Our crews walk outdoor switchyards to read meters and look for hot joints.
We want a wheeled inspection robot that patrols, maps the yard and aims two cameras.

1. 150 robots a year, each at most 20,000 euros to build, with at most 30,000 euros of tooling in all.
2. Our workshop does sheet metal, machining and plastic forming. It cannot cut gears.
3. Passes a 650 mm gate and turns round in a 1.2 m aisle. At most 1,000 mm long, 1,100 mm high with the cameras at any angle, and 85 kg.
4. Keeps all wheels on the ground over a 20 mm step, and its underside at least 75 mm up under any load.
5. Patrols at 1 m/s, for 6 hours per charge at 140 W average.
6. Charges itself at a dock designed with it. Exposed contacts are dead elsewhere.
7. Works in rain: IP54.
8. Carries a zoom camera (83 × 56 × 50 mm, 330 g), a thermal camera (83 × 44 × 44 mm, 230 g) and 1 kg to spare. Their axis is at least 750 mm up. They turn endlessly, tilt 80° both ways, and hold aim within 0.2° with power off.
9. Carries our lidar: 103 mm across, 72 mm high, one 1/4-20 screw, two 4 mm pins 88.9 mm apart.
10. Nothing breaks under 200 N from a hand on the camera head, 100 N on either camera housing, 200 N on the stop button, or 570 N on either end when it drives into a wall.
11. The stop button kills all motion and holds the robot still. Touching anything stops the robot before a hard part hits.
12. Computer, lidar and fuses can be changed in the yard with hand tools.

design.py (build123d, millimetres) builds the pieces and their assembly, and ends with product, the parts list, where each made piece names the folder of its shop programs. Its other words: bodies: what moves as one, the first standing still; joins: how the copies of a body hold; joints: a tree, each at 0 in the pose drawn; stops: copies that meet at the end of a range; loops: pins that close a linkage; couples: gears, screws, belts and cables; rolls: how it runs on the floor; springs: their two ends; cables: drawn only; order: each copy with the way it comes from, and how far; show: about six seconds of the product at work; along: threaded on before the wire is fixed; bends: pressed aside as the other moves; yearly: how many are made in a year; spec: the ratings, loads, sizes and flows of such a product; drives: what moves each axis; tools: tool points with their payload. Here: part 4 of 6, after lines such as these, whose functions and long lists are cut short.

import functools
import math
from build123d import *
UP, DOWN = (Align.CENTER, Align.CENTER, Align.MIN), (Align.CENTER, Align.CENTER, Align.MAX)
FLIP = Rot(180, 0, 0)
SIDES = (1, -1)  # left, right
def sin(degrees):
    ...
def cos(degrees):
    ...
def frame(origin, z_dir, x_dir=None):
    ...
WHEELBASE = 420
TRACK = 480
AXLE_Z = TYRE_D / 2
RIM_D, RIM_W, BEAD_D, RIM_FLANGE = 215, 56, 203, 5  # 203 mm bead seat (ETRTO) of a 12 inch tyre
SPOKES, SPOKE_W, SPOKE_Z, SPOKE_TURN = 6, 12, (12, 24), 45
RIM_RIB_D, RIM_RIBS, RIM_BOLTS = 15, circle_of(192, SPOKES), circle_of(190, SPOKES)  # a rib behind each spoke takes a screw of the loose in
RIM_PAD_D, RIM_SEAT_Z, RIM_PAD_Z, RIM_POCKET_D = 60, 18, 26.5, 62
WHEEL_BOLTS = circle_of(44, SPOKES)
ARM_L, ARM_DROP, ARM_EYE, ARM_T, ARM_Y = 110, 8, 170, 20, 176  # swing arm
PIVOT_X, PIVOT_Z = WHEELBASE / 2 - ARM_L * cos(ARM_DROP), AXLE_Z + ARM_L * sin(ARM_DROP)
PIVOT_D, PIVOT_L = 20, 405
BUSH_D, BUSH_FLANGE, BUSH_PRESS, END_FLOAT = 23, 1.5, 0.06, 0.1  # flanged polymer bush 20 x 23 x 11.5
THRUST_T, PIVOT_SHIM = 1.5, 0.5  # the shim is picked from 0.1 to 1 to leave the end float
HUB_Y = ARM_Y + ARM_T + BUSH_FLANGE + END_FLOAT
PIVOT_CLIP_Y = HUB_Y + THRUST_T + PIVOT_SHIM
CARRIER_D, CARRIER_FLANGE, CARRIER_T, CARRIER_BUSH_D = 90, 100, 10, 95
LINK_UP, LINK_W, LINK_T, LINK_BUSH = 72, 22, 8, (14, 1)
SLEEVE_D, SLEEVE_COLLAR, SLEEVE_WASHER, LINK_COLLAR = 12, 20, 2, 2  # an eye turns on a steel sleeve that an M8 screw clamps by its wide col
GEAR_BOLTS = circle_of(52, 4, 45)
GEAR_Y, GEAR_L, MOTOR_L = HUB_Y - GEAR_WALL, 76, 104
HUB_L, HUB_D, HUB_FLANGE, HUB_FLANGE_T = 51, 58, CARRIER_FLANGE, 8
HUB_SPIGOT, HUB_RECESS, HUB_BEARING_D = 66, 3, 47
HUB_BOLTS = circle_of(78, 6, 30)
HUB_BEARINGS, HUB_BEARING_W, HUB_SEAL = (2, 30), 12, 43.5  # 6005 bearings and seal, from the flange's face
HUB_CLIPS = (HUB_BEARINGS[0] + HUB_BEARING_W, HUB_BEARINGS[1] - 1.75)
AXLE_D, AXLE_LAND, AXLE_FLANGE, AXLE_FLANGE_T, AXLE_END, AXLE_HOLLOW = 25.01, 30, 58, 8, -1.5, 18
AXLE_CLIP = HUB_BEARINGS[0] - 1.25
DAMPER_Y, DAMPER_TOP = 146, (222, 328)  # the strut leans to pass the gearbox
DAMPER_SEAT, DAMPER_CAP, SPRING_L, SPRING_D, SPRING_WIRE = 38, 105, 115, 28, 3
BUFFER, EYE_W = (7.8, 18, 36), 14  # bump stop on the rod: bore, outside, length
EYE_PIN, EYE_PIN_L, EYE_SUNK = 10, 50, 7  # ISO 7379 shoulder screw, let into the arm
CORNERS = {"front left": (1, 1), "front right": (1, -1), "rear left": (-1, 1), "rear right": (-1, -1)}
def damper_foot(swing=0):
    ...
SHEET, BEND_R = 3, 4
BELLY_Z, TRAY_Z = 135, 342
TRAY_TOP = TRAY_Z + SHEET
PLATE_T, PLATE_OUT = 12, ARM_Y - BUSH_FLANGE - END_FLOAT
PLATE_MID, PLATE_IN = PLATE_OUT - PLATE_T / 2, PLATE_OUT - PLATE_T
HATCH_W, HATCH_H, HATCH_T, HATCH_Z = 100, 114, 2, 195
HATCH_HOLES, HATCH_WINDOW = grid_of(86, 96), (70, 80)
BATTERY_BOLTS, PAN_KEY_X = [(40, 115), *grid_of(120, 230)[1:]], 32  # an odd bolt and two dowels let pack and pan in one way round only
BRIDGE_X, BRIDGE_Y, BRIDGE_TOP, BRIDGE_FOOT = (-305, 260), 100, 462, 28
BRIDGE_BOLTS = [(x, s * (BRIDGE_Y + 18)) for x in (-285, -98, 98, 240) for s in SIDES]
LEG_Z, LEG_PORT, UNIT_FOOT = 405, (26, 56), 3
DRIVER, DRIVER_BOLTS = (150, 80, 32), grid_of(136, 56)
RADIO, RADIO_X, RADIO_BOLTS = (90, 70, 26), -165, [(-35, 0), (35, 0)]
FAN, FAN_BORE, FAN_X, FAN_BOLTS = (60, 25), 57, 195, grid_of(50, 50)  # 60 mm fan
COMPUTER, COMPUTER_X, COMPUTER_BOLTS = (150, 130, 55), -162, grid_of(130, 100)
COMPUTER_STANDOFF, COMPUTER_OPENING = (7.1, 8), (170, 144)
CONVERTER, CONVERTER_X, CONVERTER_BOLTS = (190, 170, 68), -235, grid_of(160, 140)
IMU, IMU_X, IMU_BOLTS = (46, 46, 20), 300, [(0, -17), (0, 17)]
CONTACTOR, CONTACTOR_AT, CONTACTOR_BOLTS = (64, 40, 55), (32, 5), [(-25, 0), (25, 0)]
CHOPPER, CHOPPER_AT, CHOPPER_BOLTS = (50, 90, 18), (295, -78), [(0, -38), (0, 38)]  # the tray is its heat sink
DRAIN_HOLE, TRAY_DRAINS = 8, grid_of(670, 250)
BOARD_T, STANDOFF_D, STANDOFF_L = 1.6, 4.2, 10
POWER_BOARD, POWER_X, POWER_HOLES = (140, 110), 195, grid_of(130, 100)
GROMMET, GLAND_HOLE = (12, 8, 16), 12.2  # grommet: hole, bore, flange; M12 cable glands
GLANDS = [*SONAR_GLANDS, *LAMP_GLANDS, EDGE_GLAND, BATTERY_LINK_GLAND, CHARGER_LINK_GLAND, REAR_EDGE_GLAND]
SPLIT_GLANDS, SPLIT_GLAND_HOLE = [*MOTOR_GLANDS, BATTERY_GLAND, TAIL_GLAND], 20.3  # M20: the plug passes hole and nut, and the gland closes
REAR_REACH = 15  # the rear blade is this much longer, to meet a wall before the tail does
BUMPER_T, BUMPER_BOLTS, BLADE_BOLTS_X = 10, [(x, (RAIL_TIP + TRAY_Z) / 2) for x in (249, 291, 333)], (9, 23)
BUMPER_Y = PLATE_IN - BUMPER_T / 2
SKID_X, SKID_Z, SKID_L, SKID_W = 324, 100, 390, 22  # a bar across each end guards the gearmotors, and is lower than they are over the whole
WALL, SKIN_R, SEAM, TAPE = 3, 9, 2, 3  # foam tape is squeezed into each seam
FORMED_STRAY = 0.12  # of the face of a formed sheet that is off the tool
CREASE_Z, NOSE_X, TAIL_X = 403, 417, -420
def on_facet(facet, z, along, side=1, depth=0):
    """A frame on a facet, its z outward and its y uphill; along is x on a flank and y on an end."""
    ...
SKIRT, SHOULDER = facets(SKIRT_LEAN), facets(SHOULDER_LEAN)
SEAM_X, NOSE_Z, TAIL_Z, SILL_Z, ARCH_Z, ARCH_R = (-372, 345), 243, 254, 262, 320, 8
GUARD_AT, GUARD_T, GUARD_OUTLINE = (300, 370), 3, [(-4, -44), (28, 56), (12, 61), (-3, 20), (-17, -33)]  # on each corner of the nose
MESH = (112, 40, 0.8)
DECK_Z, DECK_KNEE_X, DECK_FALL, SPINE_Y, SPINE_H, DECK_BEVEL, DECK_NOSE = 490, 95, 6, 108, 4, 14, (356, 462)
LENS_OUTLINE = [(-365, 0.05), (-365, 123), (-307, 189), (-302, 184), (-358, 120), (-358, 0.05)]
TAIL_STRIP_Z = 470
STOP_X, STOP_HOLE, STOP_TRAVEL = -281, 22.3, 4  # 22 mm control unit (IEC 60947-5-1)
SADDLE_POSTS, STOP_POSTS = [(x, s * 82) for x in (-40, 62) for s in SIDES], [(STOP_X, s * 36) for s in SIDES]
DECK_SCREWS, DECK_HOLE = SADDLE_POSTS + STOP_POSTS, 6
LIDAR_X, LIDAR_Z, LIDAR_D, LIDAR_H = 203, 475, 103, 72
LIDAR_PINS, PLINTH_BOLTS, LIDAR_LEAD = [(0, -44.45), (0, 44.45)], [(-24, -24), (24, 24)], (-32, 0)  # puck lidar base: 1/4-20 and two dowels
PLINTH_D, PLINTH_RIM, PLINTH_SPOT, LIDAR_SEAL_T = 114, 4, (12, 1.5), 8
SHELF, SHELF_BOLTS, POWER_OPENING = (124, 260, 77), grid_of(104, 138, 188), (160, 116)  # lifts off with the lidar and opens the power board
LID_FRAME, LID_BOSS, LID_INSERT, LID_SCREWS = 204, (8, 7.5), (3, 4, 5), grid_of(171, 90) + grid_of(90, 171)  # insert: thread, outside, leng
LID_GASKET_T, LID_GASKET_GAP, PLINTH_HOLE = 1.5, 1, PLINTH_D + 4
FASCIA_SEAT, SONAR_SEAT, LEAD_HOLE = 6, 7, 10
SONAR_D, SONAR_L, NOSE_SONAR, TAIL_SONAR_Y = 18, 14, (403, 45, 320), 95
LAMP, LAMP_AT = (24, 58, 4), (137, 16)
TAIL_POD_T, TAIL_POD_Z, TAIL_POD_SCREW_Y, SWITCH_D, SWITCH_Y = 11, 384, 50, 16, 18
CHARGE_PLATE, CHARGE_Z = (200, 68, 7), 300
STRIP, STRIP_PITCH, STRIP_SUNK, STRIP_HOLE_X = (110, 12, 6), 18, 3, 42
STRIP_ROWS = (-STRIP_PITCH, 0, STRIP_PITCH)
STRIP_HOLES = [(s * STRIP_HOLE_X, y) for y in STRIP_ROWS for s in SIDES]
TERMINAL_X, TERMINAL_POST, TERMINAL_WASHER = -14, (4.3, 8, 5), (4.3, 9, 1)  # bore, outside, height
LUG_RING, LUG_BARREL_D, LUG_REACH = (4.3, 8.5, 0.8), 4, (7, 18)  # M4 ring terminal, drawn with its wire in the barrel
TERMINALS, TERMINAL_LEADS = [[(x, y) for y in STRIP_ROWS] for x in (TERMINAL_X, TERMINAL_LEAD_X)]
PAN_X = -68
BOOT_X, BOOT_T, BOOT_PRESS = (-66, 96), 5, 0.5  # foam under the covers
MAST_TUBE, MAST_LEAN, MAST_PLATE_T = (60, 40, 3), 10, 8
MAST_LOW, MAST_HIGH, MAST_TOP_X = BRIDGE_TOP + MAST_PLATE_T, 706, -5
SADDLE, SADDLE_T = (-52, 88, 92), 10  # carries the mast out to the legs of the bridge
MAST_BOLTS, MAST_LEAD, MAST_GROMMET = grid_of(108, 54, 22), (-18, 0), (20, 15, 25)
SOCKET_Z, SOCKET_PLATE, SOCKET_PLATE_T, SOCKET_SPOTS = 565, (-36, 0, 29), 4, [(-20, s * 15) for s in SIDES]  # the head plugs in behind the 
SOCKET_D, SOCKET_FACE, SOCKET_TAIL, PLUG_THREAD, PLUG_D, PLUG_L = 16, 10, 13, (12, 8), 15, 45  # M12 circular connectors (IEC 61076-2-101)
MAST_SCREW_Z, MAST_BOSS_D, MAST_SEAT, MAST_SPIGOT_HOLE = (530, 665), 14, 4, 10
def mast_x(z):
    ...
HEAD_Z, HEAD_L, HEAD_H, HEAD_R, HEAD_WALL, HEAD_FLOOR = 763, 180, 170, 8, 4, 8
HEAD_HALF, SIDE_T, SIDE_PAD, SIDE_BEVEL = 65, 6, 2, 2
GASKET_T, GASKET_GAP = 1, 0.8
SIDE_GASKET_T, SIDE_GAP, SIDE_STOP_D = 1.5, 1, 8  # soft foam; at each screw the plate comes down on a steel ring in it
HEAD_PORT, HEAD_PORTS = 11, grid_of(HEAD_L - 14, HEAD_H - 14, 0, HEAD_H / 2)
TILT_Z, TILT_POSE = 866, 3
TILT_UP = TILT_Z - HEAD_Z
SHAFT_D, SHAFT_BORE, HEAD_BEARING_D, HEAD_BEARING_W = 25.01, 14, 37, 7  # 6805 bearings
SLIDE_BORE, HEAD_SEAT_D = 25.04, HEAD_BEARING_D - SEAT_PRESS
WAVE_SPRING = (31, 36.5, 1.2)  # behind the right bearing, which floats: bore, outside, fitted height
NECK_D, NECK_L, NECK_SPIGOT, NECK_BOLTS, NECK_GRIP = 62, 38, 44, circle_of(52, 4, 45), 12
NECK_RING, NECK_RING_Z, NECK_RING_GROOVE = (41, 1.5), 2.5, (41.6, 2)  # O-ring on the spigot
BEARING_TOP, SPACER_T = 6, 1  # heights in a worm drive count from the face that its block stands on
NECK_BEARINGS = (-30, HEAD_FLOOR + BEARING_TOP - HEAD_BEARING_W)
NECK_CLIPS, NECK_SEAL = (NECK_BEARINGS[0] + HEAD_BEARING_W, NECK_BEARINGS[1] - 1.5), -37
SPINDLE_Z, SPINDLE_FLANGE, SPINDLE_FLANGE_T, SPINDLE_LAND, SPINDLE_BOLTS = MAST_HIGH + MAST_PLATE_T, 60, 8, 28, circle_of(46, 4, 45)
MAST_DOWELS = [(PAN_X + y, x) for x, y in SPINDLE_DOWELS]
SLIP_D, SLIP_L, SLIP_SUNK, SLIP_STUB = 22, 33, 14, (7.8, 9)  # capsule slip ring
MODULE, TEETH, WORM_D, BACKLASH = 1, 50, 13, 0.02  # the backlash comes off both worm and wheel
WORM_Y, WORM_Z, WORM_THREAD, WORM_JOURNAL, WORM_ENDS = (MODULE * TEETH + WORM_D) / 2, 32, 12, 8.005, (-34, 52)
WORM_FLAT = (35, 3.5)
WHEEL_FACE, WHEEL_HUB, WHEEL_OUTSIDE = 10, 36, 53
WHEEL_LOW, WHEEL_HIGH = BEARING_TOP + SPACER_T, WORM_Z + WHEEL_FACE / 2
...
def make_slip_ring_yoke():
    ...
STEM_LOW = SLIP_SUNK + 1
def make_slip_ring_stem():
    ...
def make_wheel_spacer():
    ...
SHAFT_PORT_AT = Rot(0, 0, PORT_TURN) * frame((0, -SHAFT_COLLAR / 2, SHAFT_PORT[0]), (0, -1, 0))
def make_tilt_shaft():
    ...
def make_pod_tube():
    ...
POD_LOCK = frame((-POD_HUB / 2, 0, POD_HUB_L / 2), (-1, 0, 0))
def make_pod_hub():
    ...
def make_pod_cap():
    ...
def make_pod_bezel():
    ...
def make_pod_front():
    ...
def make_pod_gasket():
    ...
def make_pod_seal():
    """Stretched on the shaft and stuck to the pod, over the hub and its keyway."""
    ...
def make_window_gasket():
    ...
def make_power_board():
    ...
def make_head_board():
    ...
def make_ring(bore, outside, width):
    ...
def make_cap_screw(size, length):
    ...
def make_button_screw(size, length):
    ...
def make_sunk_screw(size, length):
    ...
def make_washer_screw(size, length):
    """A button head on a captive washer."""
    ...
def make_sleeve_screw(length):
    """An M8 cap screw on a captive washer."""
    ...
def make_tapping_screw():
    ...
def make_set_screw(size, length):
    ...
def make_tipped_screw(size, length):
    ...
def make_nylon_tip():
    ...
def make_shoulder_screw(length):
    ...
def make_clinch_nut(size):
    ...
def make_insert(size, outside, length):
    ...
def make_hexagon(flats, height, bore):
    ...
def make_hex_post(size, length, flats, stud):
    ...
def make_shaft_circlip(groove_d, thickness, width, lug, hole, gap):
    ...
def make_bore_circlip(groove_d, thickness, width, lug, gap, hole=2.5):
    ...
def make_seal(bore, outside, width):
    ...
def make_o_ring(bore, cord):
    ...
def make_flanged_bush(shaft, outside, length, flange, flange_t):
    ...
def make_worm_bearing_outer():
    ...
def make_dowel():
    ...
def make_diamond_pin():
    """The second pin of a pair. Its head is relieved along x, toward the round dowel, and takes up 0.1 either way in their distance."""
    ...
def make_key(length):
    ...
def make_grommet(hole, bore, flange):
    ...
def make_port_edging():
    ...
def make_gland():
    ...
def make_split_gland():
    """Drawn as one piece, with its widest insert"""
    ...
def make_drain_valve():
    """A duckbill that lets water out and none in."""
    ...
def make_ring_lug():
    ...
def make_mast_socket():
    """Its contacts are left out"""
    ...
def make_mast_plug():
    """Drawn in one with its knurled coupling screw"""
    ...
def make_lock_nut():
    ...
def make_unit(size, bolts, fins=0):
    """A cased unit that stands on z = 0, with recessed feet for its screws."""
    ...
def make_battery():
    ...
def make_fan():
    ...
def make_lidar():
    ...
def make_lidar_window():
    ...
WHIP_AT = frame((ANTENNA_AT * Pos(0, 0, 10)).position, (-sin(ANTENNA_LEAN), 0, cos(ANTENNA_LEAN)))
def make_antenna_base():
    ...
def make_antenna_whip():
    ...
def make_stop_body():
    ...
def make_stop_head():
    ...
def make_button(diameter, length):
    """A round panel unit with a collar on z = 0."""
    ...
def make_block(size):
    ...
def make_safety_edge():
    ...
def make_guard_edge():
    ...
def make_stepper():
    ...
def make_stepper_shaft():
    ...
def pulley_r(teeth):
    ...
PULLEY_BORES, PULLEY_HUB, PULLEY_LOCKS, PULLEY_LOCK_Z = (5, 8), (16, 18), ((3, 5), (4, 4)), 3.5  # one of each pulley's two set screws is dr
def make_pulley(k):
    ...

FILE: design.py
def make_belt():
    with BuildPart() as belt:
        with BuildSketch():
            for grow, mode in ((0.7, Mode.ADD), (0, Mode.SUBTRACT)):
                small, large = [pulley_r(teeth) + grow for teeth in PULLEY_TEETH]
                tilt = math.degrees(math.asin((large - small) / BELT_C))
                a, b = (large * sin(tilt), large * cos(tilt)), (BELT_C + small * sin(tilt), small * cos(tilt))
                with BuildLine():
                    Line(a, b)
                    ThreePointArc(b, (BELT_C + small, 0), (b[0], -b[1]))
                    Line((b[0], -b[1]), (a[0], -a[1]))
                    ThreePointArc((a[0], -a[1]), (-large, 0), a)
                make_face(mode=mode)
        extrude(amount=BELT_W / 2, both=True)
    return belt.part


def make_encoder_reader():
    (x, y0), (_, y1) = READER_BOLTS
    with BuildPart() as reader:
        with Locations((x, (y0 + y1) / 2)):
            Box(8, y1 - y0 + 8, READER_H, align=UP)
        with Locations(Rot(0, 0, 143) * Pos(RING_OD / 2 + READER_GAP, 0)):
            Box(9, 6, 4, align=(Align.MIN, Align.CENTER, Align.MIN))
        with Locations(*READER_BOLTS):
            Hole(3.1 / 2)
    return reader.part


def make_slip_ring_stator():
    with BuildPart() as stator:
        Cylinder(SLIP_D / 2, SLIP_L, align=DOWN)
        add([pin(SLIP_STUB[0] + 0.1, 20, Pos()), pin(12.1, 4.1, Pos(0, 0, -15.9))], mode=Mode.SUBTRACT)
    return stator.part


def make_slip_ring_rotor():
    with BuildPart() as rotor:
        with Locations((0, 0, SLIP_STUB[1])):
            Cylinder(SLIP_STUB[0] / 2, SLIP_STUB[1] + 19.95, align=DOWN)
        with Locations((0, 0, -15.95)):
            Cylinder(6, 4, align=DOWN)  # ring stack
    return rotor.part


def camera(box, lens):
    """A camera on its foot, looking along x."""
    floor = POD_WALL - POD_W / 2
    with BuildPart() as unit:
        with Locations((CAMERA_X[0], 0, 0)):
            Box(*box, align=(Align.MIN, Align.CENTER, Align.CENTER))
        with Locations((CAMERA_X[0], 0, floor)):
            Box(52, 36, -floor, align=(Align.MIN, Align.CENTER, Align.MIN))
        with Locations(Pos(CAMERA_X[1], 0, 0) * Rot(0, 90, 0)):
            Cylinder(lens / 2, CAMERA_X[1] - CAMERA_X[0] - 5, align=DOWN)
            Cone(lens / 2 - 6, lens / 2 - 2, 3, align=DOWN, mode=Mode.SUBTRACT)
        add([pin(4, 8, Pos(*p, floor) * FLIP) for p in CAMERA_BOLTS], mode=Mode.SUBTRACT)
    return unit.part


def make_zoom_camera():
    return camera((62, 56, 50), 46)


def make_thermal_camera():
    return camera((40, 44, 44), 42)

# ---- Where the copies stand
ARMS = [frame((sx * PIVOT_X, 0, PIVOT_Z), (0, sy, 0), (sx * cos(ARM_DROP), 0, -sin(ARM_DROP))) for sx, sy in CORNERS.values()]
CARRIERS = [frame((sx * WHEELBASE / 2, 0, AXLE_Z), (0, sy, 0), (0, 0, 1)) for sx, sy in CORNERS.values()]
HUBS = [carrier * Pos(0, 0, HUB_Y) for carrier in CARRIERS]
LINK_PINS = [Pos(0, 0, LINK_UP) * arm * Pos(x, 0, PLATE_OUT) for arm in ARMS for x in (0, ARM_L)]
LINK_FACE = LINK_COLLAR + END_FLOAT + LINK_BUSH[1]
WHEELS = [frame((sx * WHEELBASE / 2, 0, AXLE_Z), (0, sy, 0), (cos(SPOKE_TURN), 0, sin(SPOKE_TURN))) for sx, sy in CORNERS.values()]
AXLES = [wheel * Pos(0, 0, HUB_Y) for wheel in WHEELS]


def damper_frame(sx, sy):
    foot = Vector(sx * damper_foot()[0], sy * DAMPER_Y, damper_foot()[1])
    along = Vector(sx * DAMPER_TOP[0], sy * DAMPER_Y, DAMPER_TOP[1]) - foot
    return frame(foot, along, Vector(0, sy, 0).cross(along))


DAMPERS = [damper_frame(*corner) for corner in CORNERS.values()]
DAMPER_PINS = [frame((sx * DAMPER_TOP[0], sy * PLATE_IN, DAMPER_TOP[1]), (0, -sy, 0)) for sx, sy in CORNERS.values()]
UPRIGHT = Rot(90, 0, 0)
HEAD = Pos(PAN_X, 0, HEAD_Z)
SPINDLE = Pos(PAN_X, 0, SPINDLE_Z) * Rot(0, 0, -90)
WORM_DRIVES = [HEAD * PAN_DRIVE, HEAD * TILT_DRIVE]
ALONG_WORM = Plane.YZ.location
TILT = Pos(PAN_X, 0, TILT_Z) * Rot(0, TILT_POSE, 0)
TILT_SHAFT = TILT * frame((0, 0, 0), (0, 1, 0), (1, 0, 0))
TILT_WHEEL = TILT * frame((0, SIDE_BASE, 0), (0, -1, 0), (1, 0, 0))
WORM_WHEELS = [WORM_DRIVES[0], TILT_WHEEL]
WORM_TURNS = [90, 90 + TEETH * (-90 - TILT_POSE)]  # each worm stands in mesh with its wheel
WORMS = [at * Pos(0, WORM_Y, WORM_Z) * ALONG_WORM * Rot(0, 0, turn - 90) for at, turn in zip(WORM_DRIVES, WORM_TURNS)]
STEPPERS = [at * Pos(BLOCK_X, *STEPPER_AT) * ALONG_WORM for at in WORM_DRIVES]
WORM_SEATS = [at * frame((s * BLOCK_X, WORM_Y, WORM_Z), (s, 0, 0)) for at in WORM_DRIVES for s in SIDES]
MOTOR_PULLEYS, WORM_PULLEYS = [at * Pos(0, 0, PULLEY_X - BLOCK_X) for at in STEPPERS], [at * Pos(0, 0, PULLEY_X) for at in WORMS]
HEAD_SIDES = [HEAD * frame((0, s * HEAD_HALF, 0), (0, -s, 0), (s, 0, 0)) for s in SIDES]
SIDE_BORES = [at * Pos(0, TILT_UP) for at in HEAD_SIDES]
HEAD_BOARD_AT = HEAD * BRACKET * Pos(0, 0, HEAD_STANDOFF) * Rot(0, 0, 180)
TILT_BEARINGS = [SIDE_BORES[0] * Pos(0, 0, SIDE_STEP), SIDE_BORES[1] * Pos(0, 0, SIDE_STEP + WAVE_SPRING[2])]
PODS = [TILT * frame((0, s * POD_Y, 0), (0, s, 0), (1, 0, 0)) for s in SIDES]
POD_HUBS = [at * Pos(0, 0, POD_WALL - POD_W / 2) for at in PODS]
POD_FRONTS = [at * Pos(POD_X[1] + GASKET_GAP, 0) * Plane.YZ.location for at in PODS]
POD_BACKS = [at * Pos(POD_X[0] - GASKET_GAP, 0) * Plane.YZ.location * FLIP for at in PODS]
SQUEEZE = Pos(0, 0, -(GASKET_T + GASKET_GAP) / 2)
HATCHES = [frame((0, s * PLATE_OUT, HATCH_Z), (0, s, 0), (-s, 0, 0)) for s in SIDES]
POWER_AT, COMPUTER_AT = Pos(POWER_X, 0, TRAY_Z + STANDOFF_L), Pos(COMPUTER_X, 0, TRAY_Z + COMPUTER_STANDOFF[1])
LIDAR_AT, STOP_AT = Pos(LIDAR_X, 0, LIDAR_Z), Pos(STOP_X, 0, DECK_Z)
SKIDS = [Pos(0, 0, SKID_Z) * Rot(0, 0, turn) for turn in (0, 180)]
LUGS = [CHARGE_AT * Pos(*p, CHARGE_PLATE[2] - STRIP_SUNK - TERMINAL_POST[2]) * FLIP for p in TERMINALS]
TERMINAL_COVER_AT = CHARGE_AT * Pos(0, 0, -WALL - FORMED_STRAY / 2) * FLIP


def spots(frames, points, z=0, turn=Pos()):
    return [at * Pos(*p, z) * turn for at in frames for p in points]


def raised(frames, *heights, turn=Pos()):
    return [at * Pos(0, 0, z) * turn for at in frames for z in heights]


HERE = [Pos()]
PLACES = {
    "Tray": [Pos(0, 0, TRAY_Z)],
    "Skin nut": raised(SKIN_AT, -WALL - SHEET, turn=FLIP),
    "Tray nut": spots(HERE, BRIDGE_BOLTS, TRAY_Z, FLIP),
    "Tray unit nut": spots(HERE, TOP_UNIT_BOLTS, TRAY_Z, FLIP) + spots(HERE, moved(CONVERTER_BOLTS, CONVERTER_X), TRAY_TOP),
    "Board standoff": spots([POWER_AT], POWER_HOLES, -STANDOFF_L),
    "Computer standoff": spots([COMPUTER_AT], COMPUTER_BOLTS, -COMPUTER_STANDOFF[1]),
    "Gland": spots(HERE, GLANDS, TRAY_TOP),
    "Gland nut": spots(HERE, GLANDS, TRAY_Z, FLIP),
    "Split gland": spots(HERE, SPLIT_GLANDS, TRAY_TOP),
    "Split gland nut": spots(HERE, SPLIT_GLANDS, TRAY_Z, FLIP),
    "Drain valve": spots(HERE, TRAY_DRAINS, TRAY_TOP),
    "Splash lip": [Pos(0, 0, TRAY_TOP)],
    "Side plate": [Pos(0, s * PLATE_MID + PLATE_T / 2) * UPRIGHT for s in SIDES],
    "Plate screw": spots(HERE, PLATE_BOLTS, TRAY_TOP),
    "Pivot shaft": [Pos(s * PIVOT_X, 0, PIVOT_Z) * UPRIGHT for s in SIDES],
    "Pivot set screw": [Pos(sx * PIVOT_X, sy * PLATE_MID, PIVOT_Z - PIVOT_D / 2 - 10) * FLIP for sx, sy in CORNERS.values()],
    "Battery pan": [Pos(0, 0, BELLY_Z)],
    "Pan screw": PAN_AT,
    "Battery pan dowel": spots(HERE, [(PAN_KEY_X, s * PLATE_MID) for s in SIDES], BELLY_Z + SHEET + PAN_KEY_SUNK, FLIP),
    "Battery": [Pos(0, 0, BELLY_Z + SHEET)],
    "Battery screw": spots(HERE, BATTERY_BOLTS, BELLY_Z, FLIP),
    "Hatch": HATCHES,
    "Hatch screw": spots(HATCHES, HATCH_HOLES, HATCH_T),
    "Computer": [COMPUTER_AT],
    "Computer screw": spots([COMPUTER_AT], COMPUTER_BOLTS, UNIT_FOOT),
    "Inertial unit": [Pos(IMU_X, 0, TRAY_TOP)],
    "Contactor": spots(HERE, [CONTACTOR_AT], TRAY_TOP),
    "Brake chopper": spots(HERE, [CHOPPER_AT], TRAY_TOP),
    "Converter": [Pos(CONVERTER_X, 0, TRAY_Z) * FLIP],
    "Tray unit screw": spots(HERE, TOP_UNIT_BOLTS, TRAY_TOP + UNIT_FOOT) + spots(HERE, moved(CONVERTER_BOLTS, CONVERTER_X), TRAY_Z - UNIT_FOOT, FLIP),
    "Power board": [POWER_AT],
    "Power board screw": spots([POWER_AT], POWER_HOLES, BOARD_T),
    "Bridge": [Pos(0, 0, BRIDGE_Z)],
    "Bridge screw": spots(HERE, BRIDGE_BOLTS, TRAY_TOP + SHEET),
    "Bridge nut": spots(HERE, STOP_POSTS + SHELF_BOLTS, BRIDGE_Z, FLIP),
    "Leg nut": raised(UNIT_BOLT_AT + FAN_BOLT_AT, -SHEET, turn=FLIP),
    "Port edging": LEG_PORTS,
    "Mast grommet": spots(HERE, [MAST_LEAD], BRIDGE_TOP),
    "Mast saddle": [Pos(0, 0, BRIDGE_Z - SADDLE_T)],
    "Deck post": spots(HERE, DECK_SCREWS, BRIDGE_TOP),
    "Servo driver": DRIVER_AT,
    "Safety relay": RADIO_AT[:1],
    "Radio": RADIO_AT[1:],
    "Unit screw": raised(UNIT_BOLT_AT, UNIT_FOOT),
    "Fan": [FAN_AT],
    "Fan screw": raised(FAN_BOLT_AT, FAN[1]),
    "Lidar shelf": [Pos(0, 0, BRIDGE_TOP)],
    "Shelf screw": spots(HERE, SHELF_BOLTS, BRIDGE_TOP + SHEET),
    "Grommet": spots([LIDAR_AT], [LIDAR_LEAD], -PLINTH_H),
    "Lidar plinth": [LIDAR_AT * Pos(0, 0, -PLINTH_H)],
    "Plinth screw": spots([LIDAR_AT], PLINTH_BOLTS, -PLINTH_H - SHEET, FLIP),
    "Lidar seal": raised([LIDAR_AT], PLINTH_RIM),
    "Lidar dowel": spots([LIDAR_AT], LIDAR_PINS[:1], -8),
    "Diamond pin": spots([LIDAR_AT], LIDAR_PINS[1:], -8, Rot(0, 0, 90)) + spots(HERE, MAST_DOWELS[1:], MAST_HIGH + 1),
    "Lidar": [LIDAR_AT],
    "Lidar window": [LIDAR_AT],
    "Lidar screw": raised([LIDAR_AT], PLINTH_SPOT[1] - PLINTH_H, turn=FLIP),
    "Bumper arm": [Rot(0, 0, turn) * Pos(0, s * BUMPER_Y + BUMPER_T / 2) * UPRIGHT for turn in (0, 180) for s in SIDES],
    "Bumper screw": [frame((end * x, s * (PLATE_IN - BUMPER_T), z), (0, -s, 0)) for end in SIDES for s in SIDES for x, z in BUMPER_BOLTS],
    "Bumper blade": BLADES[:1],
    "Rear blade": BLADES[1:],
    "Blade screw": spots(BLADES, BLADE_BOLTS, 0, FLIP),
    "Safety edge": [BLADES[0], BLADES[1] * Pos(REAR_REACH, 0)],
    "Motor guard": SKIDS,
    "Guard screw": spots(SKIDS, SKID_BOLTS, 0, FLIP),
    "Guard edge": SKIDS,
    "Swing arm": raised(ARMS, ARM_Y),
    "Pivot bush": [at for arm in ARMS for at in (arm * Pos(0, 0, ARM_Y + ARM_T), arm * Pos(0, 0, ARM_Y) * FLIP)],
    "Thrust washer": raised(ARMS, HUB_Y),
    "Pivot shim": raised(ARMS, HUB_Y + THRUST_T),
    "Pivot circlip": raised(ARMS, PIVOT_CLIP_Y),
    "Carrier bush": [at for arm in ARMS for at in (arm * Pos(ARM_L, 0, ARM_Y + ARM_T), arm * Pos(ARM_L, 0, ARM_Y) * FLIP)],
    "Drive carrier": raised(CARRIERS, CARRIER_Y),
    "Torque link": raised(LINK_PINS[::2], LINK_FACE),
    "Link bush": raised(LINK_PINS, LINK_FACE, turn=FLIP),
    "Link sleeve": LINK_PINS,
    "Link screw": raised(LINK_PINS, LINK_SLEEVE[-1][1]),
    "Gearmotor": raised(HUBS, GEAR_Y - HUB_Y),
    "Gearmotor shaft": raised(WHEELS, GEAR_Y),
    "Gearmotor screw": spots(HUBS, GEAR_BOLTS, -HUB_RECESS),
    "Hub": HUBS,
    "Hub screw": spots(HUBS, HUB_BOLTS, HUB_FLANGE_T),
    "Hub circlip": raised(HUBS, *HUB_CLIPS),
    "Hub sleeve": raised(HUBS, HUB_CLIPS[0]),
    "Wheel bearing outer": raised(HUBS, *HUB_BEARINGS),
    "Wheel bearing inner": raised(HUBS, *HUB_BEARINGS),
    "Hub seal": raised(HUBS, HUB_SEAL + 7, turn=FLIP),
    "Axle": AXLES,
    "Axle circlip": raised(AXLES, AXLE_CLIP),
    "Rim": raised(WHEELS, TRACK / 2),
    "Tyre": raised(WHEELS, TRACK / 2),
    "Rim ring": raised(WHEELS, TRACK / 2 + RIM_BACK, turn=FLIP),
    "Rim screw": spots(WHEELS, RIM_BOLTS, (TRACK - RIM_W) / 2, FLIP),
    "Wheel bolt": spots(WHEELS, WHEEL_BOLTS, TRACK / 2 + RIM_PAD_Z),
    "Damper body": DAMPERS,
    "Damper rod": DAMPERS,
    "Damper eye": DAMPERS,
    "Coil spring": raised(DAMPERS, DAMPER_SEAT),
    "Lower damper pin": spots(ARMS, [(ARM_EYE, 0)], ARM_Y + EYE_SUNK, FLIP),
    "Bump stop": raised(DAMPERS, SPRING_TOP - 3 - BUFFER[2]),
    "Damper sleeve": DAMPER_PINS,
    "Upper damper pin": raised(DAMPER_PINS, DAMPER_SLEEVE[-1][1]),
    "Side panel left": HERE,
    "Side panel right": HERE,
    "Panel screw": raised(PANEL_AT, FORMED_STRAY),
    "Nose panel": HERE,
    "Fascia": [FASCIA_AT],
    "Fascia screw": raised(NOSE_AT, FASCIA_SEAT),
    "Corner guard": [on_facet(SKIRT["nose corner"], *GUARD_AT) * Pos(0, 0, GUARD_T) * Rot(0, 180, 0), on_facet(SKIRT["nose corner"], *GUARD_AT, -1)],
    "Headlamp": [FASCIA_AT * at for at in LAMP_FRAMES],
    "Ultrasonic sensor": raised(NOSE_SONAR_AT, SONAR_SEAT) + raised(TAIL_SONAR_AT, TAIL_POD_T),
    "Tail panel": HERE,
    "Tail pod": [TAIL_POD_AT],
    "Tail pod screw": raised(TAIL_POD_SCREW_AT, -WALL - FORMED_STRAY / 2, turn=FLIP),
    "Power switch": raised(SWITCH_AT[:1], TAIL_POD_T),
    "Reset button": raised(SWITCH_AT[1:], TAIL_POD_T),
    "Switch nut": raised(SWITCH_AT, -WALL - FORMED_STRAY / 2, turn=FLIP),
    "Charging plate": [CHARGE_AT],
    "Charging strip": spots([CHARGE_AT], [(0, y) for y in STRIP_ROWS], CHARGE_PLATE[2] - STRIP_SUNK),
    "Strip screw": spots([CHARGE_AT], STRIP_HOLES, 0, FLIP),
    "Terminal post": raised(LUGS, -TERMINAL_POST[2]),
    "Ring lug": LUGS,
    "Terminal washer": raised(LUGS, LUG_RING[2]),
    "Terminal screw": raised(LUGS, LUG_RING[2] + TERMINAL_WASHER[2]),
    "Terminal cover": [TERMINAL_COVER_AT],
    "Tail screw": spots([CHARGE_AT], CHARGE_BOLTS, CHARGE_PLATE[2]),
    "Seam tape": [seam_tape_at(name, x, s) for name, x in (("nose corner", SEAM_X[1] + SEAM / 2), ("tail corner", SEAM_X[0] - SEAM / 2)) for s in SIDES],
    "Crease tape": [Pos(0, 0, CREASE_Z)],
    "Upper shell": HERE,
    "Shell screw": SHELL_AT,
    "Vent mesh": raised(VENT_AT, -WALL, turn=FLIP),
    "Deck": HERE,
    "Deck seal": HERE,
    "Deck screw": spots(HERE, DECK_SCREWS, DECK_Z),
    "Lid frame": LIDS,
    "Lid insert": spots(LIDS, LID_SCREWS),
    "Lid gasket": raised(LIDS, -(LID_GASKET_T + LID_GASKET_GAP) / 2),
    "Rear lid": LIDS[:1],
    "Front lid": LIDS[1:],
    "Lidar collar": [LIDAR_AT],
    "Lid screw": spots(LIDS, LID_SCREWS, WALL),
    "Tail lens left": HERE,
    "Tail lens right": HERE,
    "Tail lamp": [frame((LENS_OUTLINE[-1][0], s * 60, TAIL_STRIP_Z), (1, 0, 0), (0, 1, 0)) for s in SIDES],
    "Stop button": [STOP_AT],
    "Stop button head": [STOP_AT],
    "Stop button nut": raised([STOP_AT], -WALL, turn=FLIP),
    "Antenna base": [ANTENNA_AT],
    "Antenna whip": [WHIP_AT],
    "Antenna nut": raised([ANTENNA_AT], -WALL, turn=FLIP),
    "Mast foot": [Pos(0, 0, BRIDGE_TOP)],
    "Mast tube": [MAST_TUBE_AT],
    "Mast top": [Pos(0, 0, MAST_HIGH)],
    "Socket plate": [SOCKET_PLATE_AT],
    "Power socket": SOCKETS[:1],
    "Data socket": SOCKETS[1:],
    "Socket nut": raised(SOCKETS, SOCKET_PLATE_T),
    "Power plug": raised(SOCKETS[:1], SOCKET_FACE),
    "Data plug": raised(SOCKETS[1:], SOCKET_FACE),
    "Mast screw": spots(HERE, MAST_BOLTS, MAST_LOW),
    "Mast cover left": HERE,
    "Mast cover right": HERE,
    "Mast boot": [Pos(0, 0, DECK_Z), Pos(0, 0, DECK_Z + BOOT_T) * FLIP],
    "Cover insert": [frame((mast_x(z), -MAST_TUBE[1] / 2, z), (0, 1, 0)) for z in MAST_SCREW_Z],
    "Cover screw": [frame((mast_x(z), MAST_TUBE[1] / 2 + MAST_SEAT, z), (0, 1, 0)) for z in MAST_SCREW_Z],
    "Pan spindle": [SPINDLE],
    "Spindle screw": spots([SPINDLE], SPINDLE_BOLTS, -MAST_PLATE_T, FLIP),
    "Spindle dowel": spots(HERE, MAST_DOWELS[:1], MAST_HIGH + 1),
    "Slip ring stator": raised([SPINDLE], SLIP_SUNK),
    "Slip ring rotor": raised([SPINDLE], SLIP_SUNK),
    "Slip ring set screw": raised([SPINDLE * SLIP_LOCK], (SLIP_D - SPINDLE_FLANGE) / 2),
    "Nylon tip": raised([SPINDLE * SLIP_LOCK], (SLIP_D - SPINDLE_FLANGE) / 2),
    "Slip ring stem": raised([SPINDLE], STEM_LOW),
    "Slip ring yoke": raised(WORM_DRIVES[:1], BLOCK_H + READER_H),
    "Lock nut": raised(WORM_DRIVES[:1], RING_HIGH),
    "Neck": [HEAD],
    "Neck screw": spots([HEAD], NECK_BOLTS, -NECK_GRIP, FLIP),
    "Neck O-ring": raised([HEAD], NECK_RING_Z),
    "Neck circlip": raised([HEAD], *NECK_CLIPS),
    "Neck seal": raised([HEAD], NECK_SEAL),
    "Head bearing outer": raised([HEAD], *NECK_BEARINGS) + TILT_BEARINGS,
    "Head bearing inner": raised([HEAD], *NECK_BEARINGS) + TILT_BEARINGS,
    "Pan sleeve": raised([HEAD], NECK_CLIPS[0]),
    "Wave washer": raised(SIDE_BORES[1:], SIDE_STEP),
    "Tilt seal": raised(SIDE_BORES, SIDE_STEP - SIDE_SEAL[1] - 0.5),
    "Head body": [HEAD],
    "Microphone": spots([HEAD], [MIC_AT], 0, FLIP),
    "Head side left": HEAD_SIDES[:1],
    "Head side right": HEAD_SIDES[1:],
    "Head gasket": raised(HEAD_SIDES, SIDE_T + (SIDE_GAP - SIDE_GASKET_T) / 2),
    "Side spacer": spots(HEAD_SIDES, HEAD_PORTS, SIDE_T),
    "Side screw": spots(HEAD_SIDES, HEAD_PORTS, 0, FLIP),
    "Board bracket": [HEAD * BRACKET],
    "Bracket nut": [HEAD * BRACKET * at for at in BRACKET_NUTS],
    "Bracket screw": spots([HEAD], BRACKET_BOLTS, 0, FLIP),
    "Head board": [HEAD_BOARD_AT],
    "Head board post": spots([HEAD_BOARD_AT], HEAD_BOARD_HOLES, -HEAD_STANDOFF),
    "Head board screw": spots([HEAD_BOARD_AT], HEAD_BOARD_HOLES, BOARD_T),
    "Worm block": WORM_DRIVES,
    "Block dowel": spots(WORM_DRIVES, BLOCK_DOWELS, BLOCK_DOWEL_OUT, FLIP),
    "Mesh screw": [drive * at for drive in WORM_DRIVES for at in MESH_SCREW_AT],
    "Block screw": spots(WORM_DRIVES[:1], BLOCK_BOLTS, -HEAD_FLOOR, FLIP) + spots(WORM_DRIVES[1:], BLOCK_BOLTS, SIDE_COUNTERBORE[1] - SIDE_FACE, FLIP),
    "Worm": WORMS,
    "Worm bearing outer": WORM_SEATS,
    "Worm bearing inner": raised(WORM_SEATS, WORM_BEARING[3] - WORM_BEARING[1]),
    "Worm shim": raised(WORM_SEATS[1::2], WORM_CLIP - BLOCK_X),
    "Worm circlip": [at * Pos(0, 0, WORM_CLIP - BLOCK_X + k % 2 * WORM_SHIM) for k, at in enumerate(WORM_SEATS)],
    "Motor plate": [at * Pos(BLOCK_X, 0) * ALONG_WORM for at in WORM_DRIVES],
    "Motor plate screw": spots([at * Pos(BLOCK_X, 0) * ALONG_WORM for at in WORM_DRIVES], BLOCK_PLATE_BOLTS, SHEET),
    "Stepper": STEPPERS,
    "Stepper shaft": STEPPERS,
    "Stepper screw": spots(STEPPERS, STEPPER_BOLTS, SHEET),
    "Motor pulley": MOTOR_PULLEYS,
    "Worm pulley": WORM_PULLEYS,
    "Motor set screw": [at * frame((2 + PULLEY_LOCKS[0][1], 0, PULLEY_LOCK_Z), (1, 0, 0)) for at in MOTOR_PULLEYS],
    "Worm set screw": [at * frame((WORM_FLAT[1] + PULLEY_LOCKS[1][1], 0, PULLEY_LOCK_Z), (1, 0, 0)) for at in WORM_PULLEYS],
    "Belt": [at * Pos(PULLEY_X + 11.5, WORM_Y, WORM_Z) * ALONG_WORM * Rot(0, 0, BELT_ANGLE) for at in WORM_DRIVES],
    "Worm wheel": WORM_WHEELS,
    "Wheel spacer": raised(WORM_WHEELS, BEARING_TOP),
    "Wheel key": [at * key_seat(WHEEL_KEY_Z) for at in WORM_WHEELS],
    "Wheel set screw": raised([TILT_WHEEL * at for at in WHEEL_LOCK_AT], (SHAFT_D - WHEEL_HUB) / 2 + WHEEL_LOCK_L),
    "Encoder ring": raised(WORM_WHEELS, WHEEL_HIGH),
    "Encoder reader": raised(WORM_DRIVES, BLOCK_H),
    "Reader screw": spots(WORM_DRIVES[:1], READER_BOLTS, BLOCK_H + READER_H + YOKE_T) + spots(WORM_DRIVES[1:], READER_BOLTS, BLOCK_H + READER_H),
    "Tilt shaft": [TILT_SHAFT],
    "Cable bush": [TILT_SHAFT * SHAFT_PORT_AT * Pos(0, 0, -1.5 - PORT_BUSH[2])],
    "Pod key": [TILT_SHAFT * key_seat(z) for z, _ in SHAFT_KEYS[1:]],
    "Pod seal": raised(PODS, -POD_W / 2, turn=FLIP),
    "Pod tube": PODS,
    "Pod hub": POD_HUBS,
    "Pod screw": spots(PODS, POD_HUB_BOLTS + CAMERA_BOLTS, -POD_W / 2, FLIP),

    "End stop screw": spots(PODS, [(END_STOP_R, 0)], -POD_W / 2, FLIP),
    "Pod set screw": [at * POD_LOCK * Pos(0, 0, (SHAFT_D - POD_HUB) / 2 + 12) for at in POD_HUBS],
    "Thermal camera": PODS[:1],
    "Zoom camera": PODS[1:],
    "Pod gasket": [at * SQUEEZE for pair in zip(POD_FRONTS, POD_BACKS) for at in pair],
    "Pod front": POD_FRONTS,
    "Window gasket": raised(POD_FRONTS, FRONT_T - WINDOW_T, turn=SQUEEZE),
    "Germanium window": raised(POD_FRONTS[:1], FRONT_T - WINDOW_T),
    "Glass window": raised(POD_FRONTS[1:], FRONT_T - WINDOW_T),
    "Pod bezel": raised(POD_FRONTS, FRONT_T),
    "Bezel screw": spots(POD_FRONTS, POD_PORTS, FRONT_T + BEZEL_T),
    "Pod cap": POD_BACKS,
    "Cap screw": spots(POD_BACKS, POD_PORTS, CAP_T),
}


def placed(name, shape):
    return [at * shape for at in PLACES[name]]


if __name__ == "__main__":
    assembly = Compound(children=[
        *placed("Tray", make_tray()),  # Tray
        *placed("Skin nut", make_clinch_nut(5)),  # Skin nut
        *placed("Tray nut", make_clinch_nut(6)),  # Tray nut
        *placed("Tray unit nut", make_clinch_nut(4)),  # Tray unit nut
        *placed("Board standoff", make_ring(3, STANDOFF_D, STANDOFF_L)),  # Board standoff
        *placed("Computer standoff", make_ring(4, *COMPUTER_STANDOFF)),  # Computer standoff
        *placed("Gland", make_gland()),  # Gland
        *placed("Gland nut", make_hexagon(18, 5, 12)),  # Gland nut
        *placed("Split gland", make_split_gland()),  # Split gland
        *placed("Split gland nut", make_hexagon(26, 6, 20)),  # Split gland nut
        *placed("Drain valve", make_drain_valve()),  # Drain valve
        *placed("Splash lip", make_splash_lip()),  # Splash lip
        *placed("Side plate", make_side_plate()),  # Side plate
        *placed("Plate screw", make_cap_screw(6, 16)),  # Plate screw
        *placed("Pivot shaft", make_pivot_shaft()),  # Pivot shaft
        *placed("Pivot set screw", make_set_screw(6, 10)),  # Pivot set screw
        *placed("Battery pan", make_battery_pan()),  # Battery pan
        *placed("Pan screw", make_button_screw(5, 12)),  # Pan screw
        *placed("Battery pan dowel", make_dowel()),  # Battery pan dowel
        *placed("Battery", make_battery()),  # Battery
        *placed("Battery screw", make_button_screw(6, 16)),  # Battery screw
        *placed("Hatch", make_hatch()),  # Hatch
        *placed("Hatch screw", make_button_screw(4, 10)),  # Hatch screw
        *placed("Computer", make_unit(COMPUTER, COMPUTER_BOLTS, fins=12)),  # Computer
        *placed("Computer screw", make_button_screw(4, 10)),  # Computer screw
        *placed("Inertial unit", make_unit(IMU, IMU_BOLTS)),  # Inertial unit
        *placed("Contactor", make_unit(CONTACTOR, CONTACTOR_BOLTS)),  # Contactor
        *placed("Brake chopper", make_unit(CHOPPER, CHOPPER_BOLTS)),  # Brake chopper
        *placed("Tray unit screw", make_button_screw(4, 10)),  # Tray unit screw
        *placed("Converter", make_unit(CONVERTER, CONVERTER_BOLTS, fins=14)),  # Converter
        *placed("Power board", make_power_board()),  # Power board
        *placed("Power board screw", make_button_screw(3, 8)),  # Power board screw
        *placed("Bridge", make_bridge()),  # Bridge
        *placed("Bridge screw", make_cap_screw(6, 12)),  # Bridge screw
        *placed("Bridge nut", make_clinch_nut(5)),  # Bridge nut
        *placed("Leg nut", make_clinch_nut(4)),  # Leg nut
        *placed("Port edging", make_port_edging()),  # Port edging
        *placed("Mast grommet", make_grommet(*MAST_GROMMET)),  # Mast grommet
        *placed("Mast saddle", make_mast_saddle()),  # Mast saddle
        *placed("Deck post", make_hex_post(5, DECK_Z - WALL - BRIDGE_TOP, 8, 8)),  # Deck post
        *placed("Servo driver", make_unit(DRIVER, DRIVER_BOLTS, fins=7)),  # Servo driver
        *placed("Safety relay", make_unit(RADIO, RADIO_BOLTS)),  # Safety relay
        *placed("Radio", make_unit(RADIO, RADIO_BOLTS)),  # Radio
        *placed("Unit screw", make_button_screw(4, 10)),  # Unit screw
        *placed("Fan", make_fan()),  # Fan
        *placed("Fan screw", make_button_screw(4, 30)),  # Fan screw
        *placed("Lidar shelf", make_lidar_shelf()),  # Lidar shelf
        *placed("Shelf screw", make_button_screw(5, 10)),  # Shelf screw
        *placed("Grommet", make_grommet(*GROMMET)),  # Grommet
        *placed("Lidar plinth", make_lidar_plinth()),  # Lidar plinth
        *placed("Plinth screw", make_button_screw(5, 12)),  # Plinth screw
        *placed("Lidar dowel", make_dowel()),  # Lidar dowel
        *placed("Diamond pin", make_diamond_pin()),  # Diamond pin
        *placed("Lidar", make_lidar()),  # Lidar
        *placed("Lidar window", make_lidar_window()),  # Lidar window
        *placed("Lidar screw", make_cap_screw(6.35, 16)),  # Lidar screw
        *placed("Lidar seal", make_lidar_seal()),  # Lidar seal
        *placed("Bumper arm", make_bumper_arm()),  # Bumper arm
        *placed("Bumper screw", make_cap_screw(6, 20)),  # Bumper screw
        *placed("Bumper blade", make_bumper_blade()),  # Bumper blade
        *placed("Blade screw", make_sunk_screw(5, 20)),  # Blade screw
        *placed("Safety edge", make_safety_edge()),  # Safety edge
        *placed("Rear blade", make_rear_blade()),  # Rear blade
        *placed("Motor guard", make_motor_guard()),  # Motor guard
        *placed("Guard screw", make_sunk_screw(5, 20)),  # Guard screw
        *placed("Guard edge", make_guard_edge()),  # Guard edge
        *placed("Swing arm", make_swing_arm()),  # Swing arm
        *placed("Pivot bush", make_flanged_bush(PIVOT_D, BUSH_D, ARM_T / 2, 30, BUSH_FLANGE)),  # Pivot bush
        *placed("Thrust washer", make_ring(PIVOT_D + 0.1, 30, THRUST_T)),  # Thrust washer
        *placed("Pivot shim", make_ring(PIVOT_D + 0.1, 28, PIVOT_SHIM)),  # Pivot shim
        *placed("Pivot circlip", make_shaft_circlip(PIVOT_CLIP[0], 1.2, 2.6, 4, 2, 3.6)),  # Pivot circlip
        *placed("Carrier bush", make_flanged_bush(CARRIER_D, CARRIER_BUSH_D, 8.5, CARRIER_FLANGE, BUSH_FLANGE)),  # Carrier bush
        *placed("Drive carrier", make_drive_carrier()),  # Drive carrier
        *placed("Torque link", make_torque_link()),  # Torque link
        *placed("Link bush", make_flanged_bush(SLEEVE_D, LINK_BUSH[0], LINK_T, SLEEVE_COLLAR, LINK_BUSH[1])),  # Link bush
        *placed("Link sleeve", make_link_sleeve()),  # Link sleeve
        *placed("Link screw", make_sleeve_screw(25)),  # Link screw
        *placed("Gearmotor", make_gearmotor()),  # Gearmotor
        *placed("Gearmotor shaft", make_gearmotor_shaft()),  # Gearmotor shaft
        *placed("Gearmotor screw", make_sunk_screw(5, 16)),  # Gearmotor screw
        *placed("Hub", make_hub()),  # Hub
        *placed("Hub screw", make_cap_screw(6, 20)),  # Hub screw
        *placed("Hub circlip", make_bore_circlip(HUB_GROOVE[0], 1.75, 4.4, 6.4, 7.3)),  # Hub circlip
        *placed("Hub sleeve", make_hub_sleeve()),  # Hub sleeve
        *placed("Wheel bearing outer", make_ring(32.6, HUB_BEARING_D, HUB_BEARING_W)),  # Wheel bearing outer
        *placed("Wheel bearing inner", make_ring(25, 32, HUB_BEARING_W)),  # Wheel bearing inner
        *placed("Hub seal", make_seal(AXLE_LAND, HUB_BEARING_D, 7)),  # Hub seal
        *placed("Axle", make_axle()),  # Axle
        *placed("Axle circlip", make_shaft_circlip(AXLE_GROOVE[0], 1.2, 3, 4.4, 2, 4.2)),  # Axle circlip
        *placed("Rim", make_rim()),  # Rim
        *placed("Tyre", make_tyre()),  # Tyre
        *placed("Rim ring", make_rim_ring()),  # Rim ring
        *placed("Rim screw", make_sunk_screw(5, 16)),  # Rim screw
        *placed("Wheel bolt", make_button_screw(6, 16)),  # Wheel bolt
        *placed("Damper body", make_damper_body()),  # Damper body
        *placed("Damper rod", make_damper_rod()),  # Damper rod
        *placed("Damper eye", make_damper_eye()),  # Damper eye
        *placed("Coil spring", make_coil_spring()),  # Coil spring
        *placed("Lower damper pin", make_shoulder_screw(EYE_PIN_L)),  # Lower damper pin
        *placed("Bump stop", make_ring(*BUFFER)),  # Bump stop
        *placed("Damper sleeve", make_damper_sleeve()),  # Damper sleeve
        *placed("Upper damper pin", make_sleeve_screw(40)),  # Upper damper pin
        *placed("Side panel left", make_side_panel_left()),  # Side panel left
        *placed("Side panel right", make_side_panel_right()),  # Side panel right
        *placed("Panel screw", make_washer_screw(5, 10)),  # Panel screw
        *placed("Nose panel", make_nose_panel()),  # Nose panel
        *placed("Fascia", make_fascia()),  # Fascia
        *placed("Fascia screw", make_button_screw(5, 16)),  # Fascia screw
        *placed("Corner guard", make_corner_guard()),  # Corner guard
        *placed("Headlamp", make_block(LAMP)),  # Headlamp
        *placed("Ultrasonic sensor", make_button(SONAR_D, SONAR_L)),  # Ultrasonic sensor
        *placed("Tail panel", make_tail_panel()),  # Tail panel
        *placed("Tail pod", make_tail_pod()),  # Tail pod
        *placed("Tail pod screw", make_tapping_screw()),  # Tail pod screw
        *placed("Power switch", make_button(SWITCH_D, 28)),  # Power switch
        *placed("Reset button", make_button(SWITCH_D, 28)),  # Reset button
        *placed("Switch nut", make_hexagon(19, 3, SWITCH_D)),  # Switch nut
        *placed("Charging plate", make_charging_plate()),  # Charging plate
        *placed("Charging strip", make_charging_strip()),  # Charging strip
        *placed("Strip screw", make_washer_screw(4, 10)),  # Strip screw
        *placed("Terminal post", make_ring(*TERMINAL_POST)),  # Terminal post
        *placed("Ring lug", make_ring_lug()),  # Ring lug
        *placed("Terminal washer", make_ring(*TERMINAL_WASHER)),  # Terminal washer
        *placed("Terminal screw", make_cap_screw(4, 12)),  # Terminal screw
        *placed("Terminal cover", make_terminal_cover()),  # Terminal cover
        *placed("Tail screw", make_sunk_screw(5, 16)),  # Tail screw
        *placed("Seam tape", make_block((TAPE, TAPE, SEAM_TAPE_L))),  # Seam tape
        *placed("Crease tape", make_crease_tape()),  # Crease tape
        *placed("Upper shell", make_upper_shell()),  # Upper shell
        *placed("Shell screw", make_washer_screw(5, 10)),  # Shell screw
        *placed("Vent mesh", make_block(MESH)),  # Vent mesh
        *placed("Deck", make_deck()),  # Deck
        *placed("Deck seal", make_deck_seal()),  # Deck seal
        *placed("Deck screw", make_button_screw(5, 10)),  # Deck screw
        *placed("Lid frame", make_lid_frame()),  # Lid frame
        *placed("Lid insert", make_insert(*LID_INSERT)),  # Lid insert
        *placed("Lid gasket", make_lid_gasket()),  # Lid gasket
        *placed("Rear lid", make_rear_lid()),  # Rear lid
        *placed("Front lid", make_front_lid()),  # Front lid
        *placed("Lidar collar", make_lidar_collar()),  # Lidar collar
        *placed("Lid screw", make_sunk_screw(3, 8)),  # Lid screw
        *placed("Tail lens left", make_tail_lens_left()),  # Tail lens left
        *placed("Tail lens right", make_tail_lens_right()),  # Tail lens right
        *placed("Tail lamp", make_block((100, 10, 3))),  # Tail lamp
        *placed("Stop button", make_stop_body()),  # Stop button
        *placed("Stop button head", make_stop_head()),  # Stop button head
        *placed("Stop button nut", make_ring(22, 29, 6)),  # Stop button nut
        *placed("Antenna base", make_antenna_base()),  # Antenna base
        *placed("Antenna whip", make_antenna_whip()),  # Antenna whip
        *placed("Antenna nut", make_hexagon(16, 4, 12)),  # Antenna nut
        *placed("Mast foot", make_mast_foot()),  # Mast foot
        *placed("Mast tube", make_mast_tube()),  # Mast tube
        *placed("Mast top", make_mast_top()),  # Mast top
        *placed("Socket plate", make_socket_plate()),  # Socket plate
        *placed("Power socket", make_mast_socket()),  # Power socket
        *placed("Data socket", make_mast_socket()),  # Data socket
        *placed("Socket nut", make_hexagon(19, 3, SOCKET_D)),  # Socket nut
        *placed("Power plug", make_mast_plug()),  # Power plug
        *placed("Data plug", make_mast_plug()),  # Data plug
        *placed("Mast screw", make_cap_screw(6, 20)),  # Mast screw
        *placed("Mast cover left", make_mast_cover_left()),  # Mast cover left
        *placed("Mast cover right", make_mast_cover_right()),  # Mast cover right
        *placed("Mast boot", make_mast_boot()),  # Mast boot
        *placed("Cover insert", make_insert(4, 5, 8)),  # Cover insert
        *placed("Cover screw", make_cap_screw(4, 50)),  # Cover screw
        *placed("Pan spindle", make_pan_spindle()),  # Pan spindle
        *placed("Spindle screw", make_cap_screw(5, 16)),  # Spindle screw
        *placed("Spindle dowel", make_dowel()),  # Spindle dowel
        *placed("Slip ring stator", make_slip_ring_stator()),  # Slip ring stator
        *placed("Slip ring rotor", make_slip_ring_rotor()),  # Slip ring rotor
        *placed("Slip ring stem", make_slip_ring_stem()),  # Slip ring stem
        *placed("Slip ring set screw", make_tipped_screw(4, 10)),  # Slip ring set screw
        *placed("Nylon tip", make_nylon_tip()),  # Nylon tip
        *placed("Slip ring yoke", make_slip_ring_yoke()),  # Slip ring yoke
        *placed("Lock nut", make_lock_nut()),  # Lock nut
        *placed("Neck", make_neck()),  # Neck
        *placed("Neck screw", make_cap_screw(4, 20)),  # Neck screw
        *placed("Neck O-ring", make_o_ring(*NECK_RING)),  # Neck O-ring
        *placed("Neck circlip", make_bore_circlip(NECK_GROOVE[0], 1.5, 3.6, 5.5, 6.8)),  # Neck circlip
        *placed("Neck seal", make_seal(SPINDLE_LAND, HEAD_BEARING_D, 6)),  # Neck seal
        *placed("Head bearing outer", make_ring(29.4, HEAD_BEARING_D, HEAD_BEARING_W)),  # Head bearing outer
        *placed("Head bearing inner", make_ring(25, 28.8, HEAD_BEARING_W)),  # Head bearing inner
        *placed("Pan sleeve", make_pan_sleeve()),  # Pan sleeve
        *placed("Wave washer", make_ring(*WAVE_SPRING)),  # Wave washer
        *placed("Tilt seal", make_seal(25, *SIDE_SEAL)),  # Tilt seal
        *placed("Head body", make_head_body()),  # Head body
        *placed("Microphone", make_button(MIC_D, 14)),  # Microphone
        *placed("Head side left", make_head_side_left()),  # Head side left
        *placed("Head side right", make_head_side_right()),  # Head side right
        *placed("Head gasket", make_head_gasket()),  # Head gasket
        *placed("Side spacer", make_ring(4.1, SIDE_STOP_D, SIDE_GAP)),  # Side spacer
        *placed("Side screw", make_sunk_screw(4, 16)),  # Side screw
        *placed("Board bracket", make_board_bracket()),  # Board bracket
        *placed("Bracket nut", make_clinch_nut(4)),  # Bracket nut
        *placed("Bracket screw", make_button_screw(4, 16)),  # Bracket screw
        *placed("Head board", make_head_board()),  # Head board
        *placed("Head board post", make_ring(3, STANDOFF_D, HEAD_STANDOFF)),  # Head board post
        *placed("Head board screw", make_button_screw(3, 6)),  # Head board screw
        *placed("Worm block", make_worm_block()),  # Worm block
        *placed("Block dowel", make_dowel()),  # Block dowel
        *placed("Mesh screw", make_set_screw(*MESH_SCREW)),  # Mesh screw
        *placed("Block screw", make_button_screw(5, 16)),  # Block screw
        *placed("Worm", make_worm()),  # Worm
        *placed("Worm bearing outer", make_worm_bearing_outer()),  # Worm bearing outer
        *placed("Worm bearing inner", make_ring(8, 11.6, WORM_BEARING[1])),  # Worm bearing inner
        *placed("Worm shim", make_ring(8.05, 14, WORM_SHIM)),  # Worm shim
        *placed("Worm circlip", make_shaft_circlip(WORM_CLIP_GROOVE[0], 0.8, 1.5, 3.2, 1.2, 1.8)),  # Worm circlip
        *placed("Motor plate", make_motor_plate()),  # Motor plate
        *placed("Motor plate screw", make_button_screw(4, 10)),  # Motor plate screw
        *placed("Stepper", make_stepper()),  # Stepper
        *placed("Stepper shaft", make_stepper_shaft()),  # Stepper shaft
        *placed("Stepper screw", make_button_screw(3, 6)),  # Stepper screw
        *placed("Motor pulley", make_pulley(0)),  # Motor pulley
        *placed("Worm pulley", make_pulley(1)),  # Worm pulley
        *placed("Motor set screw", make_set_screw(*PULLEY_LOCKS[0])),  # Motor set screw
        *placed("Worm set screw", make_set_screw(*PULLEY_LOCKS[1])),  # Worm set screw
        *placed("Belt", make_belt()),  # Belt
        *placed("Worm wheel", make_worm_wheel()),  # Worm wheel
        *placed("Wheel spacer", make_wheel_spacer()),  # Wheel spacer
        *placed("Wheel key", make_key(WHEEL_KEY)),  # Wheel key
        *placed("Wheel set screw", make_set_screw(5, WHEEL_LOCK_L)),  # Wheel set screw
        *placed("Encoder ring", make_ring(SLIDE_BORE, RING_OD, RING_T)),  # Encoder ring
        *placed("Encoder reader", make_encoder_reader()),  # Encoder reader
        *placed("Reader screw", make_cap_screw(3, 20)),  # Reader screw
        *placed("Tilt shaft", make_tilt_shaft()),  # Tilt shaft
        *placed("Cable bush", make_ring(*PORT_BUSH)),  # Cable bush
        *placed("Pod key", make_key(POD_KEY)),  # Pod key
        *placed("Pod seal", make_pod_seal()),  # Pod seal
        *placed("Pod tube", make_pod_tube()),  # Pod tube
        *placed("Pod hub", make_pod_hub()),  # Pod hub
        *placed("Pod screw", make_button_screw(4, 10)),  # Pod screw
        *placed("End stop screw", make_cap_screw(5, 16)),  # End stop screw
        *placed("Pod set screw", make_set_screw(5, 12)),  # Pod set screw
        *placed("Thermal camera", make_thermal_camera()),  # Thermal camera
        *placed("Zoom camera", make_zoom_camera()),  # Zoom camera
        *placed("Pod gasket", make_pod_gasket()),  # Pod gasket
        *placed("Pod front", make_pod_front()),  # Pod front
        *placed("Window gasket", make_window_gasket()),  # Window gasket
        *placed("Germanium window", make_ring(0, WINDOW_D, WINDOW_T)),  # Germanium window
        *placed("Glass window", make_ring(0, WINDOW_D, WINDOW_T)),  # Glass window
        *placed("Pod bezel", make_pod_bezel()),  # Pod bezel
        *placed("Bezel screw", make_button_screw(3, 16)),  # Bezel screw
        *placed("Pod cap", make_pod_cap()),  # Pod cap
        *placed("Cap screw", make_button_screw(3, 12)),  # Cap screw
    ])


# ---- The product
def xyz(vector):
    return [round(v, 4) + 0 for v in Vector(vector)]


def point(at, *offset):
    return xyz((at * Pos(*offset or (0, 0, 0))).position)


def way(at, direction=(0, 0, 1)):
    return xyz((at * Pos(*direction)).position - at.position)


def copies(*names, share=0, of=1):
    """The copies of these pieces, or the share of them that belongs to one corner, side or drive."""
    return [f"{name}-{k + 1}" for name in names for count in [len(PLACES[name]) // of] for k in range(share * count, (share + 1) * count)]


def place_of(copy):
    name, number = copy.rsplit("-", 1)
    return PLACES[name][int(number) - 1]
